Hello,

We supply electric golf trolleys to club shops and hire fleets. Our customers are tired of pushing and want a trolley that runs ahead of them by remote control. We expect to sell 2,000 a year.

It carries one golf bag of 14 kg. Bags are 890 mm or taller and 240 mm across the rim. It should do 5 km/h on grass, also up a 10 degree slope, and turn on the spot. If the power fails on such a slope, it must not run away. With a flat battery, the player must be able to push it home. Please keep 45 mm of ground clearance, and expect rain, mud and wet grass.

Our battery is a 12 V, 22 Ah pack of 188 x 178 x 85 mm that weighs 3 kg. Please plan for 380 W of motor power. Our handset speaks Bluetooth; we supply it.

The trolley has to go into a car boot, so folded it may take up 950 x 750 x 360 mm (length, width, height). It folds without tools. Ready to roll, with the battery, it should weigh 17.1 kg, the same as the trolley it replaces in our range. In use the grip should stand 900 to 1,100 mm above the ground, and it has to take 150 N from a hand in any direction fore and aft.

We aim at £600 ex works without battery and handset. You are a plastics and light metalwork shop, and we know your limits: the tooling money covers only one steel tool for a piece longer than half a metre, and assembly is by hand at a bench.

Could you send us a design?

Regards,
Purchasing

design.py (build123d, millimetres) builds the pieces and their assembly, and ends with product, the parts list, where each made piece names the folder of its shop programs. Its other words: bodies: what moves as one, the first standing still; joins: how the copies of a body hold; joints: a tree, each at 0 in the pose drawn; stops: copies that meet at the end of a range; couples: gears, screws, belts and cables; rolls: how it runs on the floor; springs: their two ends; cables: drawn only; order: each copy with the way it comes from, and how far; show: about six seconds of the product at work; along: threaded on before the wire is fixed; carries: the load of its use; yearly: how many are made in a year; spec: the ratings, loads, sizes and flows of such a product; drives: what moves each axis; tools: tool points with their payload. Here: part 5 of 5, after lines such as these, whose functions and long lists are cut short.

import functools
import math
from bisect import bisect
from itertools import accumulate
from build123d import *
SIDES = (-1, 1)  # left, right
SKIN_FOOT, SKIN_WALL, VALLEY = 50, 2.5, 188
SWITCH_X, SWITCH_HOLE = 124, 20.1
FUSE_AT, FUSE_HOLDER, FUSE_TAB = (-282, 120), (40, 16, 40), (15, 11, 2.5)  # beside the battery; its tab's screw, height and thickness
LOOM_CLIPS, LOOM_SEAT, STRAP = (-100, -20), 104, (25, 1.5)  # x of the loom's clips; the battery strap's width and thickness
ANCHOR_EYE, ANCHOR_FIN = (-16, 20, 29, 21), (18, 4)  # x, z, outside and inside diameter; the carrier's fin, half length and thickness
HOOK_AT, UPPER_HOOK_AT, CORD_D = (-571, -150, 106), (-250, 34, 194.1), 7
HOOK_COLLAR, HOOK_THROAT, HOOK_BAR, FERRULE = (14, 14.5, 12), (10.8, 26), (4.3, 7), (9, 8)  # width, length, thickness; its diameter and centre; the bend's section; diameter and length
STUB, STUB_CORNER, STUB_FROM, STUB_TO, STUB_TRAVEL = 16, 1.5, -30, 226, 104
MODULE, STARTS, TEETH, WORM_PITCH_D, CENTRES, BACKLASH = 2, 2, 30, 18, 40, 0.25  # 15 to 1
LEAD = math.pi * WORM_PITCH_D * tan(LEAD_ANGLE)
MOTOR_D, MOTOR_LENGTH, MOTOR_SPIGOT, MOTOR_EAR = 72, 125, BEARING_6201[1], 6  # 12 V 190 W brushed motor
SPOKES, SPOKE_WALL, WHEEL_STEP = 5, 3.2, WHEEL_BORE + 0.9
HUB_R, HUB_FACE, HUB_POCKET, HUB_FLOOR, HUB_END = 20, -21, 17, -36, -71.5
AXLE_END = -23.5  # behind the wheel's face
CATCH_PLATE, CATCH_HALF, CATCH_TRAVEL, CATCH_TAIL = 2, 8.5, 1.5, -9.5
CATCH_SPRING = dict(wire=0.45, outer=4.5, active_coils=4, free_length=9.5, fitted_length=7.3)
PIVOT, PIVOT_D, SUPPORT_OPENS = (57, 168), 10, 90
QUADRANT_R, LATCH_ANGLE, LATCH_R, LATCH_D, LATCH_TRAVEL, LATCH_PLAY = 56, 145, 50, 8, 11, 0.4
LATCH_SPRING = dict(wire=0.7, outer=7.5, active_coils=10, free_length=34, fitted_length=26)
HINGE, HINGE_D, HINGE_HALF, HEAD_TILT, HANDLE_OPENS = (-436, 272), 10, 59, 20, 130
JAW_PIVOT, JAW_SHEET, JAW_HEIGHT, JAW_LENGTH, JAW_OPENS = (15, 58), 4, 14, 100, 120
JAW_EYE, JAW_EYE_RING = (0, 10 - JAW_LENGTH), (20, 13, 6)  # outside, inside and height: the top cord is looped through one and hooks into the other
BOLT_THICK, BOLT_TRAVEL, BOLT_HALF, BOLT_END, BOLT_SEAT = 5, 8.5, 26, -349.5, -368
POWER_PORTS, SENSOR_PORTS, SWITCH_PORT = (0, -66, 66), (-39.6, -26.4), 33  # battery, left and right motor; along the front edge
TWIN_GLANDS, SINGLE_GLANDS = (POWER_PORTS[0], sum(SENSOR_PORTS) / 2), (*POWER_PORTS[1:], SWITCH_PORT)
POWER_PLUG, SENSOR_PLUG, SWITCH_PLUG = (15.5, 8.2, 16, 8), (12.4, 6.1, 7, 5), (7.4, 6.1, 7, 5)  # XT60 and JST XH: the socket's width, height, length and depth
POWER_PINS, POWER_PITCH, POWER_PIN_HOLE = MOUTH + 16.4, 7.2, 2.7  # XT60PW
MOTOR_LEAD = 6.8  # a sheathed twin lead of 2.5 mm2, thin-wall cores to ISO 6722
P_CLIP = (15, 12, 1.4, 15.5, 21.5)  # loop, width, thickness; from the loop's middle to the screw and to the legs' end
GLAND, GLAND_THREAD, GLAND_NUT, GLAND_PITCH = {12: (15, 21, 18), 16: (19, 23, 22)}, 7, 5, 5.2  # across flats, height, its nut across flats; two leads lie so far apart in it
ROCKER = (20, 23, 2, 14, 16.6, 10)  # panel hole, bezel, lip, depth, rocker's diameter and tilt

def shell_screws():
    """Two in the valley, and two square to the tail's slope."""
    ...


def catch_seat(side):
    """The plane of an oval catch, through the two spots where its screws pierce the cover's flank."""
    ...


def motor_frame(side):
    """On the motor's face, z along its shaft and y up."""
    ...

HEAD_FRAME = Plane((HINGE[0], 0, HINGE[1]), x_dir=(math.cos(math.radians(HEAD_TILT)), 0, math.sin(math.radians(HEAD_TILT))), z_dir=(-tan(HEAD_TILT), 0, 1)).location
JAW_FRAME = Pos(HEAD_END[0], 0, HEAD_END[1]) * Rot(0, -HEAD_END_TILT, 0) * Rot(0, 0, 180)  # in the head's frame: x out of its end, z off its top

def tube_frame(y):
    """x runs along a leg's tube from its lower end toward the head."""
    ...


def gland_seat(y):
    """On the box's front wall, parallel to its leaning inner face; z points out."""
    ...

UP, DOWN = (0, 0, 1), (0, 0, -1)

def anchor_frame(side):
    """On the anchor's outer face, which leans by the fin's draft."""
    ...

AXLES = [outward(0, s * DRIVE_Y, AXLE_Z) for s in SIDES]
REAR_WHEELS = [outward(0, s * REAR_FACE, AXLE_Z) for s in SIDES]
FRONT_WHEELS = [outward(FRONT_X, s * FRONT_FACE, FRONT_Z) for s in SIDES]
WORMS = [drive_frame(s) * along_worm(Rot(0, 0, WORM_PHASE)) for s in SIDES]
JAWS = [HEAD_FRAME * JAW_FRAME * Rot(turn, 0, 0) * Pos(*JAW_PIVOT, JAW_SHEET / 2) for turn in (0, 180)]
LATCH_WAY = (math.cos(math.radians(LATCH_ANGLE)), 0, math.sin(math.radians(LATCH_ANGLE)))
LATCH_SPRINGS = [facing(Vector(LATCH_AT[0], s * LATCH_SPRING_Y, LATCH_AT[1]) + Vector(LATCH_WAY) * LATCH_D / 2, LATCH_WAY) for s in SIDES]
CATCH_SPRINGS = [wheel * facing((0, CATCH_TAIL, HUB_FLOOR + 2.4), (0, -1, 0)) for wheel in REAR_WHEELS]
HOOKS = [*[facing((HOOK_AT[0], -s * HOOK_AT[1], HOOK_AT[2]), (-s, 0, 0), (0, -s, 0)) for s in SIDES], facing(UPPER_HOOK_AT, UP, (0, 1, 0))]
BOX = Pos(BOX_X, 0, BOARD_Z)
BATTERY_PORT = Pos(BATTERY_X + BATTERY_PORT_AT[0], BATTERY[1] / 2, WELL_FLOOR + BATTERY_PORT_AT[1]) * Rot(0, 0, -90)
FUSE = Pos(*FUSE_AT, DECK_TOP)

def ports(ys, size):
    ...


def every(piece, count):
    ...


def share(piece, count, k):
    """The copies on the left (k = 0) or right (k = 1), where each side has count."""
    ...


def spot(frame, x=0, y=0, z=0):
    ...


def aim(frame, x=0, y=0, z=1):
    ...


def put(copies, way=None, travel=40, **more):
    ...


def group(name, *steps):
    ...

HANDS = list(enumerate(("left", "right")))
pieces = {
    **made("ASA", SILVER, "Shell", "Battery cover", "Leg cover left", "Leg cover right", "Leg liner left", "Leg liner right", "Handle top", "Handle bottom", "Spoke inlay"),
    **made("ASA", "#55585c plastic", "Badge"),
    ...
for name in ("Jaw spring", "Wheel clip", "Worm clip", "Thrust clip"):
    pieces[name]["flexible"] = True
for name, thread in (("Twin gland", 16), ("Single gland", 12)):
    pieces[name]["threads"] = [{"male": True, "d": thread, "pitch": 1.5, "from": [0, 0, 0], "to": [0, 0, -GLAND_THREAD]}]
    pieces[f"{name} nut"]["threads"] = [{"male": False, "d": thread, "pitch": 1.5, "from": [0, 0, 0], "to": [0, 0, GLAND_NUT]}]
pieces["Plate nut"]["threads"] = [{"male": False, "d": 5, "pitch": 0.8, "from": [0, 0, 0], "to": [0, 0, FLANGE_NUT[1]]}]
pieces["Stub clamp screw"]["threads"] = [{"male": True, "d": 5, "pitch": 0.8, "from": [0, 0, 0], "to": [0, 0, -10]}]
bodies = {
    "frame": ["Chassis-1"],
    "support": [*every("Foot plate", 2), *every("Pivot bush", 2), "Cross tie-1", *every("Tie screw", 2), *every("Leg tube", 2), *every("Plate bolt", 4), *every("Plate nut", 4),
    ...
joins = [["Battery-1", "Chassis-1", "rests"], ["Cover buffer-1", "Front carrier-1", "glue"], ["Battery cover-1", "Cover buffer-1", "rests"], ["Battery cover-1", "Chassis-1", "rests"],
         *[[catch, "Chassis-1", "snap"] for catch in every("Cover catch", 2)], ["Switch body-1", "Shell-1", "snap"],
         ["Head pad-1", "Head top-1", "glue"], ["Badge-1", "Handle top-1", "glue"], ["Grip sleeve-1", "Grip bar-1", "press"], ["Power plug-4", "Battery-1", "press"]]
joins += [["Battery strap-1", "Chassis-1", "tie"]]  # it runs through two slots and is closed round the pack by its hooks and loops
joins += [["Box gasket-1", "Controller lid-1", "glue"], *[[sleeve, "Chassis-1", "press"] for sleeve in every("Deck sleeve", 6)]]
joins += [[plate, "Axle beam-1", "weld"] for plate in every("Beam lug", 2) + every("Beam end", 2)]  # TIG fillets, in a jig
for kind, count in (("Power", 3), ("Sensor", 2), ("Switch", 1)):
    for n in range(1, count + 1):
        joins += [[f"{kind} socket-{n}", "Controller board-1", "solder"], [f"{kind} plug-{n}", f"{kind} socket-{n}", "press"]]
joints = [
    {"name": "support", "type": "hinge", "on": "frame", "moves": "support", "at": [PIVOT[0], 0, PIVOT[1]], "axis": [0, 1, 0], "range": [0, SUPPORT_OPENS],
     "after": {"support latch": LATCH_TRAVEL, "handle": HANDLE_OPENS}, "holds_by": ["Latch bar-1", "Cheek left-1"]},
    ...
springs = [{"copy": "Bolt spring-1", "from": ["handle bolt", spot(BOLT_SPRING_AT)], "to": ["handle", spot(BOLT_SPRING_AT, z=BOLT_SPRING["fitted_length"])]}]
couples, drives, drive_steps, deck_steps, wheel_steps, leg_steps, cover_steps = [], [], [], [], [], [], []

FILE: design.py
for k, hand in HANDS:
    n, out, into = k + 1, (0, SIDES[k], 0), (0, -SIDES[k], 0)
    wheel, hub, front, rotor, catch, jaw = (f"{hand} {part}" for part in ("wheel", "hub", "front wheel", "rotor", "catch", "jaw"))
    inner, outer = share("Axle bearing inner", 2, k), share("Axle bearing outer", 2, k)
    thrust, flanged = [f"Thrust bearing {race}-{n}" for race in ("inner", "outer")], [f"Outer bearing {race}-{n}" for race in ("housing", "ring")]
    front_inner, front_outer = share("Front bearing inner", 2, k), share("Front bearing outer", 2, k)
    spacers = share("Plate spacer", 2, k) + share("Leg spacer", 3, k)
    case, shaft, back = f"Gear case {hand}-1", aim(WORMS[k]), aim(WORMS[k], z=-1)
    bodies[wheel] = [*[f"{piece}-{n}" for piece in ("Half axle", "Worm wheel", "Gear pin", "Drive pin")], *inner, flanged[1]]
    bodies[hub] = [*[f"{piece}-{n}" for piece in ("Rear wheel", "Drive bush", "Rear tyre", "Hub cap", "Catch spring")], *share("Spoke inlay", SPOKES, k)]
    bodies[rotor] = [f"Motor rotor-{n}", f"Worm-{n}", f"Worm pin-{n}", thrust[0], f"Worm clip-{n}"]
    bodies[catch] = [f"Wheel catch-{n}"]
    bodies[front] = [f"Front wheel-{n}", f"Front tyre-{n}", f"Front cap-{n}", *front_outer]
    bodies[jaw] = [f"Bag jaw-{n}", f"Jaw washer-{n}"]
    joins += [[a, b, "press"] for a, b in [  # pins, bushes and seals are sold oversize and drawn as fitted
        (f"Gear pin-{n}", f"Half axle-{n}"), (f"Gear pin-{n}", f"Worm wheel-{n}"), (f"Drive pin-{n}", f"Half axle-{n}"), (thrust[0], f"Worm-{n}"), (f"Worm pin-{n}", f"Motor rotor-{n}"),
        (f"Worm bush-{n}", case), (f"Axle seal-{n}", case), (outer[0], f"Gear lid-{n}"), (outer[1], case),
        (f"Rear tyre-{n}", f"Rear wheel-{n}"), (f"Drive bush-{n}", f"Rear wheel-{n}"), (f"Front cap-{n}", f"Front wheel-{n}"), *[(bearing, f"Front wheel-{n}") for bearing in front_outer],
        (f"Pivot bush-{n}", f"Foot plate-{n}"), (f"Latch guide-{n}", "Latch bar-1"),
        *[(piece, f"Leg tube-{n}") for piece in (*spacers, f"Tube plug-{n}")]]]
    joins += [[f"Hub cap-{n}", f"Rear wheel-{n}", "snap"], [f"Front tyre-{n}", f"Front wheel-{n}", "snap"], [f"Motor tape-{n}", f"Motor stator-{n}", "glue"],
              *[[inlay, f"Rear wheel-{n}", "glue"] for inlay in share("Spoke inlay", SPOKES, k)]]
    joints += [
        {"name": wheel, "type": "hinge", "on": "frame", "moves": wheel, "at": spot(AXLES[k]), "axis": [0, -1, 0]},
        {"name": rotor, "type": "hinge", "on": "frame", "moves": rotor, "at": spot(WORMS[k]), "axis": shaft},
        {"name": front, "type": "hinge", "on": "frame", "moves": front, "at": spot(FRONT_WHEELS[k]), "axis": [0, -1, 0]},
        # Pulled out to the axle's outer groove, the hub leaves the drive pin and turns freely; only its slide is listed
        {"name": hub, "type": "slide", "on": wheel, "moves": hub, "at": spot(REAR_WHEELS[k], z=HUB_FLOOR), "axis": list(out), "range": [0, AXLE_END - HUB_END + 2], "comes_out": True,
         "after": {catch: CATCH_TRAVEL}, "holds_by": [f"Wheel catch-{n}", f"Half axle-{n}"]},
        {"name": catch, "type": "slide", "on": hub, "moves": catch, "at": spot(REAR_WHEELS[k], z=HUB_FLOOR), "axis": [0, 0, -1], "range": [0, CATCH_TRAVEL]},
        {"name": jaw, "type": "hinge", "on": "support", "moves": jaw, "at": spot(JAWS[k]), "axis": aim(JAWS[k]), "range": [0, JAW_OPENS],
         "after": {"handle": HANDLE_OPENS, "support": SUPPORT_OPENS}, "holds_by": [f"Jaw spring-{n}", f"Jaw washer-{n}"]},
    ]
    couples.append({"follows": rotor, "drive": wheel, "ratio": -TEETH / STARTS, "between": [f"Worm-{n}", f"Worm wheel-{n}"]})
    drives.append({"joint": wheel, "by": [f"Motor stator-{n}", f"Motor rotor-{n}"], "rated": 13, "peak": 19, "speed": 720, "brake": True})  # 1 N m and 1800 rpm, 15 to 1 at 85 %: 5.7 km/h at full load
    springs += [{"copy": f"Catch spring-{n}", "from": [catch, spot(CATCH_SPRINGS[k])], "to": [hub, spot(CATCH_SPRINGS[k], z=CATCH_SPRING["fitted_length"])]},
                {"copy": f"Latch spring-{n}", "from": ["support latch", spot(LATCH_SPRINGS[k])], "to": ["support", spot(LATCH_SPRINGS[k], z=LATCH_SPRING["fitted_length"])]}]
    drive_steps += [
        group(f"{hand} gear", put(f"Worm wheel-{n}"), put(f"Half axle-{n}", out), put(f"Gear pin-{n}", UP, 30)),
        group(f"{hand} lid", put(f"Gear lid-{n}"), put([inner[0], outer[0]], out, 15)),
        group(f"{hand} worm", put(f"Worm-{n}"), put(thrust, back, 30), put(f"Worm clip-{n}", in_place="opened")),
        group(f"{hand} motor", put([f"Motor stator-{n}", f"Motor rotor-{n}"]), put(f"Motor tape-{n}", in_place="wound"), put(f"Motor gasket-{n}", shaft), put(f"Worm pin-{n}", aim(WORMS[k], 1, 0, 0), 25)),
        group(f"{hand} drive", put(case), put(f"Worm bush-{n}", back, 100), put([inner[1], outer[1]], into, 50), put(f"@{hand} gear", into, 255),
              put(f"@{hand} worm", back, 95, lead=round(LEAD, 3), at=spot(WORMS[k])), put(f"Thrust clip-{n}", in_place="opened"), put(f"@{hand} motor", back, 20), put(share("Motor screw", 3, k), back, 130),
              put(f"Lid gasket-{n}", into, 10), put(f"@{hand} lid", into, 15), put(share("Lid screw", 4, k), into, 20), put(f"Axle seal-{n}", out, 210),
              put(f"Cheek {hand}-1", out, 250), put(share("Case screw", 3, k), out, 20)),
        put(f"@{hand} drive", path=[[0, -28 * SIDES[k], 0], [0, 0, 150]]), put(share("Beam bolt", 2, k), out, 20), put(share("Beam nut", 2, k), into, 15),
        put(flanged, out, 90), put(share("Bearing bolt", 2, k), out, 30), put(share("Bearing washer", 2, k), into, 20), put(share("Bearing nut", 2, k), into, 20), put(f"Drive pin-{n}", UP, 30),
    ]
    deck_steps += [
        put(f"Backing strip-{n}", DOWN, 45), put(share("Cheek bolt", 3, k), DOWN, 60), put(share("Cheek nut", 3, k), path=[[0, 0, 13], [0, 6 * SIDES[k], 0], [0, 0, 60]]),
        put(f"Motor brace-{n}", UP, 60), put(share("Brace screw", 4, k), UP, 60),
    ]
    wheel_steps += [
        group(front, put(f"Front wheel-{n}"), put(f"Front tyre-{n}", into, 50), put([front_inner[0], front_outer[0]], out, 30), put([front_inner[1], front_outer[1]], into, 20)),
        put(f"@{front}", out, 50), put(f"Wheel clip-{n}", in_place="opened"), put(f"Front cap-{n}", out, 20),
        group(wheel, put(f"Rear wheel-{n}"), put(f"Drive bush-{n}", into, 40), put(f"Rear tyre-{n}", into, 80), put(share("Spoke inlay", SPOKES, k), out, 30)),
        put(f"@{wheel}", out, 70), put(f"Wheel catch-{n}", path=[[0, 0, -CATCH_TRAVEL], [0, 45 * SIDES[k], 0]]), put(f"Catch spring-{n}", out), put(f"Hub cap-{n}", out, 45),
    ]
    leg_steps += [
        group(f"{hand} leg", put(f"Leg tube-{n}"), put(spacers, out, 25), put(f"Tube core-{n}", aim(tube_frame(0), 1, 0, 0), 60), put(f"Tube plug-{n}", aim(tube_frame(0), -1, 0, 0), 20),
              put(f"Foot plate-{n}", out), put(f"Pivot bush-{n}", out, 15),
              put(share("Plate bolt", 2, k), out), put(share("Plate nut", 2, k), into, 15)),
    ]
    cover_steps += [put(f"Leg liner {hand}-1", into), put(f"Stay screw-{n}", out, 25), put(f"Leg cover {hand}-1", out), put(share("Leg screw", 3, k), into)]

HEAD_UP, HEAD_DOWN, TUBE_BACK = aim(HEAD_FRAME), aim(HEAD_FRAME, z=-1), aim(tube_frame(0), -1, 0, 0)
LEFT, RIGHT, FORWARD, REAR = (0, -1, 0), (0, 1, 0), (-1, 0, 0), (1, 0, 0)
PLUGS = [*every("Power plug", 3), *every("Sensor plug", 2), "Switch plug-1"]


def both(piece, travel=25, count=1, sense=1):
    """A step from each side."""
    return [put(share(piece, count, k), (0, sense * SIDES[k], 0), travel) for k, _ in HANDS]


order = [
    put("Chassis-1"),
    put("Front axle-1", LEFT, 300), put(every("Axle clip", 2), DOWN, 20),
    group("stub", put("Stub guide-1"), put("Stub bar-1", UP, 20), put("Stub clamp screw-1", DOWN, 15), put("Stub foot-1", REAR, 20), put("Stub foot screw-1", RIGHT, 20)),
    put("@stub", DOWN, 60), put(every("Guide screw", 2) + every("Guide rear screw", 2), DOWN), put("Tail bumper-1", DOWN, 70), put(every("Bumper screw", 2), UP, 50),
    group("box lid", put("Controller lid-1"), put("Box gasket-1", DOWN, 10)),
    group("board", put("Controller board-1"), put([*every("Power socket", 3), *every("Sensor socket", 2), "Switch socket-1"], UP, 15)),
    group("controller", put("Controller box-1"), put(every("Twin gland", 2) + every("Single gland", 3), FORWARD, 15), put(every("Twin gland nut", 2) + every("Single gland nut", 3), REAR, 10),
          put("@board", UP, 35), put(every("Board screw", 4), UP, 35), put(PLUGS, path=[[-9, 0, 0], [0, 0, 30]]), put("@box lid", UP, 10), put(every("Box lid screw", 4), UP, 20)),
    put("@controller", UP, 100), put(every("Box screw", 2), UP), put("Fuse holder-1", UP, 60), put("Fuse screw-1", UP, 50), put(every("Deck sleeve", 6), UP, 10),
    group("axle", group("beam", put("Axle beam-1"), put(every("Beam lug", 2), REAR, 30), *both("Beam end")), put("@beam"), *drive_steps),
    put("@axle", UP, 150), *deck_steps,
    put(every("Loom clip", 2), UP, 60), put(every("Loom washer", 2), UP, 60), put(every("Loom screw", 2), UP, 60),
    group("nose", put("Front carrier-1"), put("Bag scoop-1", DOWN, 90), put(every("Scoop screw", 4), DOWN, 20), put("Cover buffer-1", UP, 10),
          *[put(f"Cord anchor {hand}-1", (0, SIDES[k], 0), 20) for k, hand in HANDS], *both("Anchor screw"), *both("Anchor nut", 15, sense=-1)),
    put("@nose", UP, 80), put(every("Carrier screw", 4), DOWN, 80),
    put("Shell-1", UP, 150), *[put(f"Shell screw-{n}", aim(at), 25) for n, at in enumerate(shell_screws(), 1)], put(["Switch body-1", "Switch rocker-1"], UP, 30),
    put("Battery-1", UP, 140), put("Battery strap-1", in_place="threaded"), put("Power plug-4", path=[[0, 10, 0], [0, 0, 90]]),
    group("cover", put("Battery cover-1"), *[step for k, _ in HANDS for seat in [catch_seat(SIDES[k]).location] for step in
                                            (put(f"Cover catch-{k + 1}", aim(seat), 25), put(share("Catch screw", 2, k), aim(seat), 20), put(share("Catch nut", 2, k), aim(seat, z=-1), 15))]),
    put("@cover", UP, 120),
    *leg_steps,
    group("jaws", put("Jaw plate-1"), *[put(f"{piece}-{k + 1}", aim(JAWS[k], z=-1 if piece == "Jaw nut" else 1), 30) for k, _ in HANDS for piece in ("Bag jaw", "Jaw washer", "Jaw spring", "Jaw screw", "Jaw nut")]),
    group("support", put("Head bottom-1"), put("Head top-1", HEAD_UP, 80), put("@jaws", aim(HEAD_FRAME * JAW_FRAME, 1, 0, 0), 60), put(every("Head screw", 4), HEAD_DOWN, 60),
          put("@left leg", TUBE_BACK, 80), put("@right leg", TUBE_BACK, 80), put(every("Tube screw", 4), HEAD_DOWN, 80), *cover_steps,
          put("Head pad-1", aim(HEAD_FRAME * JAW_FRAME), 30), put(every("Pad screw", 2), aim(HEAD_FRAME * JAW_FRAME), 20),
          put("Cross tie-1", UP, 60), *both("Tie screw"), put("Latch bar-1", LEFT, 200), put(every("Latch spring", 2), (LATCH_WAY[2], 0, -LATCH_WAY[0]), 60), put(every("Latch guide", 2), LATCH_WAY, 55)),
    group("console", put("Console-1"), put("Scorecard lid-1", UP, 20), group("grip", put("Grip bar-1"), put("Grip sleeve-1", LEFT, 130)), put("@grip", DOWN, 50), *both("Grip screw")),
    group("handle", put("Knuckle-1"), put("Lock bolt-1", DOWN), put("Bolt spring-1", DOWN),
          put("Bolt keeper-1", DOWN), put(every("Keeper screw", 2), DOWN), put(every("Keeper bolt", 2), UP, 55), put(every("Keeper nut", 2), DOWN, 20),
          put("Lock slider-1", UP, 50), put(every("Slider screw", 2), UP, 50), put("@console", REAR, 40),
          *[put(f"Handle spar-{k + 1}", path=[[0, 0, 1], [0, 30 * SIDES[k], 0]]) for k, _ in HANDS], *both("Spar bolt", count=4), *both("Spar nut", 10, 4, -1),
          put("Handle top-1", UP, 80), put(every("Knuckle screw", 3), UP),
          put("Handle bottom-1", DOWN, 60), put(every("Tongue screw", 2), DOWN), put(every("Handle screw", 8), DOWN, 50), put("Badge-1", UP, 10),
          put("Lock sector-1", FORWARD, 70), put("Hinge pin-1", LEFT, 120)),
    group("mast", put("@support"), put("@handle", HEAD_UP, 100), put("Tenon screw-1", HEAD_DOWN, 30), put(every("Pin plate", 2), HEAD_UP, 20), put(every("Pin plate screw", 4), HEAD_UP, 25)),
    put("@mast", path=[[round(12 * v, 2) for v in LATCH_WAY], [0, 0, 200]]),
    put("Pivot rod-1", LEFT, 200), *both("Pivot washer"), *both("Pivot screw"),
    *wheel_steps,
    *[group(f"hook {n}", put(f"Cord hook-{n}"), put(f"Cord ferrule-{n}", aim(at), 15)) for n, at in enumerate(HOOKS, 1)],
    put("@hook 1", LEFT, 20), put("@hook 2", RIGHT, 20), put("@hook 3", path=[[0, 0, 16], [-97, 0, 0], [0, 126, 0]]),
]


def lead(d, finish, *points):
    """Points are (place, direction) on the frame, or (place, direction, body)."""
    return {"d": d, "finish": finish, "through": [[(body or ["frame"])[0], list(at), list(way)] for at, way, *body in points]}


def plug_end(y, size):
    return spot(ports([y], size)[0], 1 - size[2])


def in_loom(y, up):
    """Through both clips, so far from their middle."""
    return [((x, y, LOOM_SEAT + P_CLIP[2] + P_CLIP[0] / 2 + up), REAR) for x in (LOOM_CLIPS[0] - P_CLIP[1], LOOM_CLIPS[1] + P_CLIP[1])]


def in_gland(y, aside=0):
    """Through the gland at y, from outside."""
    return [(spot(BOX * gland_seat(y), aside, 0, z), REAR) for z in (GLAND[16][1], -GLAND_THREAD)]


# Supply: the 12 V 22 Ah pack, 60 A peak, has its own cut-out. A red and a black 4 mm2 lead with XT60 plugs bring it to J1; the red one has a 50 A fuse beside the pack.
# Each motor (21 A at 190 W; limited to 30 A, and both together to 50 A): four MOSFETs with two gate drivers, a shunt, socket J2 or J3, a twin 2.5 mm2 lead.
# The bridges brake and hold the trolley on a slope. With both motors at 21 A the board loses 5 W, which warms it by 35 K in its shut box.
# Switched off, or when the fuse or the pack cuts out, a relay falls back and shorts each motor, and the motor's spring-applied brake grips: 0.5 N m against 0.24, laden on 10 degrees.
# Control rail, 12 V 1.3 A: through the rocker switch (J6, a twin lead) to the gate drivers, the relays, the motors' brakes and the regulator, so that the switch cuts both drives and brakes them.
# Logic rail, 3.3 V 0.3 A: Bluetooth controller module, gyro with accelerometer, and each motor's Hall sensor (J4, J5, a four-core lead; its fourth core feeds the motor's brake, which shares the sensor's ground).
# Every lead enters the box through a gland; its plug is fitted after it is threaded.
def to_board(s):
    """A supply lead, from beside the battery over the right motor."""
    return [((-215, 108 + 3 * s, 150), (1, -0.3, 0.7)), ((-178 + 3 * s, 62, 167), (0.2, -1, 0)), ((-152 + 3 * s, 10 + 2 * s, 140), (0.7, -0.4, -0.7)), *in_loom(s * 2.1, 4.9),
            *in_gland(POWER_PORTS[0], s * GLAND_PITCH / 2), (plug_end(s * POWER_PITCH / 2, POWER_PLUG), REAR)]


cables = [
    lead(4, "red rubber", (spot(BATTERY_PORT, 1 - POWER_PLUG[2], -POWER_PITCH / 2), RIGHT), ((-352, 131, 131), (1, 0, -0.5)), (spot(FUSE, -FUSE_HOLDER[0] / 2, 0, 10), REAR)),
    lead(4, "red rubber", (spot(FUSE, FUSE_HOLDER[0] / 2, 0, 10), REAR), *to_board(-1)),
    lead(4, "black rubber", (spot(BATTERY_PORT, 1 - POWER_PLUG[2], POWER_PITCH / 2), RIGHT), ((-350, 125, 139), (1, 0, 0.1)), ((-282, 120, 141), REAR), *to_board(1)),
    lead(4, "black rubber", ((SWITCH_X, 0, VALLEY - ROCKER[3] - 8), DOWN), ((106, 5, 149), (-1, 0.3, 0)), ((62, 18, 157), (-1, 0.3, 0)), ((38, 27, 135), DOWN), *in_gland(SWITCH_PORT),
         (plug_end(SWITCH_PORT, SWITCH_PLUG), REAR)),
]
for k, hand in HANDS:
    s, motor = SIDES[k], motor_frame(SIDES[k])
    cables += [
        lead(MOTOR_LEAD, "black rubber", (spot(motor, s * -MOTOR_D / 2, -8, 12 - MOTOR_LENGTH), (0, -s, 0)), ((-146, s * 9, 109), REAR), *in_loom(s * 3.5, -2), ((30, s * 34, 110), (1, s * 1.2, 0)),
             *in_gland(POWER_PORTS[k + 1]), (plug_end(POWER_PORTS[k + 1], POWER_PLUG), REAR)),
        lead(3, "grey rubber", (spot(motor, s * -MOTOR_D / 2, 0, 12 - MOTOR_LENGTH), (0, -s, 0)), ((-148, s * 10, 119), REAR), *in_loom(s * 5.3, 2.7), ((28, s * 4 - 16, 122), (1, -0.6, 0)),
             *in_gland(TWIN_GLANDS[1], s * GLAND_PITCH / 2), (plug_end(SENSOR_PORTS[k], SENSOR_PLUG), REAR)),
        # the two elastic cords that hook together round the bag's foot
        lead(CORD_D, "black rubber", (spot(anchor_frame(s), -s * ANCHOR_EYE[0], ANCHOR_EYE[1] - 6, -6), (0, s, 0)), ((-492, s * 116, 163), (-1, s * 0.3, -0.4)), ((-548, s * 142, 138), (-1, s * 0.3, -0.6)),
             (spot(HOOKS[k]), DOWN, f"{hand} hook"), (spot(HOOKS[k], y=-3 - FERRULE[1]), DOWN, f"{hand} hook")),
    ]
cables += [  # the cord that goes round the bag's top, from the right jaw's eye, and hooks into the left one's; folded, it hangs in a loop under the head, and its hook lies on the battery cover
    lead(CORD_D, "black rubber", (spot(JAWS[1], *JAW_EYE, JAW_EYE_RING[2] / 2), aim(JAWS[1]), "right jaw"), ((-505, 10, 149), (0.45, 1, 0.15), "support"), ((-468, 50, 166), (1, 0.2, 0.4), "support"),
         ((-405, 42, 196), (1, -0.2, 0.2), "support"), (spot(HOOKS[2]), REAR, "upper hook"), (spot(HOOKS[2], y=-3 - FERRULE[1]), REAR, "upper hook")),
]

# Upright, the bag stands in the scoop and leans back in the jaws; its centre of mass is then here. That puts three fifths of the whole weight on the drive wheels.
BAG_CENTRE = (-290, 0, 555)

product = {
    "name": "Remote-controlled golf trolley",
    "yearly": 2000,
    "pieces": pieces,
    "bodies": bodies,
    "joins": joins,
    "joints": joints,
    "stops": [{"joint": "support", "at": 0, "between": ["Latch bar-1", "Cheek left-1"]}, {"joint": "support", "at": SUPPORT_OPENS, "between": ["Tie screw-1", "Cheek left-1"]},
              {"joint": "handle", "at": 0, "between": ["Bolt keeper-1", "Lock sector-1"]}, {"joint": "handle", "at": HANDLE_OPENS, "between": ["Knuckle-1", "Lock sector-1"]}],
    "couples": couples,
    "springs": springs,
    "drives": drives,
    "rolls": {"along": list(FORWARD), "wheels": [[f"{hand} wheel", f"Rear tyre-{k + 1}"] for k, hand in HANDS] + [[f"{hand} front wheel", f"Front tyre-{k + 1}"] for k, hand in HANDS]},
    "tools": [{"on": "Bag scoop-1", "at": list(BAG_CENTRE), "payload_kg": 14}],
    "carries": [{"on": ["Bag scoop-1", "Front carrier-1"], "newtons": 140}],
    "cables": cables,
    "order": order,
    "show": [
        {"move": {"switch": 2 * ROCKER[5], "handle bolt": BOLT_TRAVEL, "support latch": LATCH_TRAVEL}, "seconds": 0.3},
        {"move": {"handle": HANDLE_OPENS}, "seconds": 1.2},
        {"move": {"support": SUPPORT_OPENS, "handle bolt": 0}, "seconds": 1.2},
        {"move": {"support latch": 0, "left jaw": JAW_OPENS, "right jaw": JAW_OPENS, "stub": STUB_TRAVEL}, "seconds": 0.8},
        {"move": {"roll": 900}, "seconds": 1.8},
        {"move": {"roll": 400}, "seconds": 1.2},
    ],
    "spec": {"size": [820, 660, 320], "grams": 17100, "volts": 12, "watts": 380,
             "loads": [{"joint": "handle", "newtons": 150}, {"joint": "left wheel", "newton_metres": 19}]},  # a hand's full force; a drive at its current limit
}
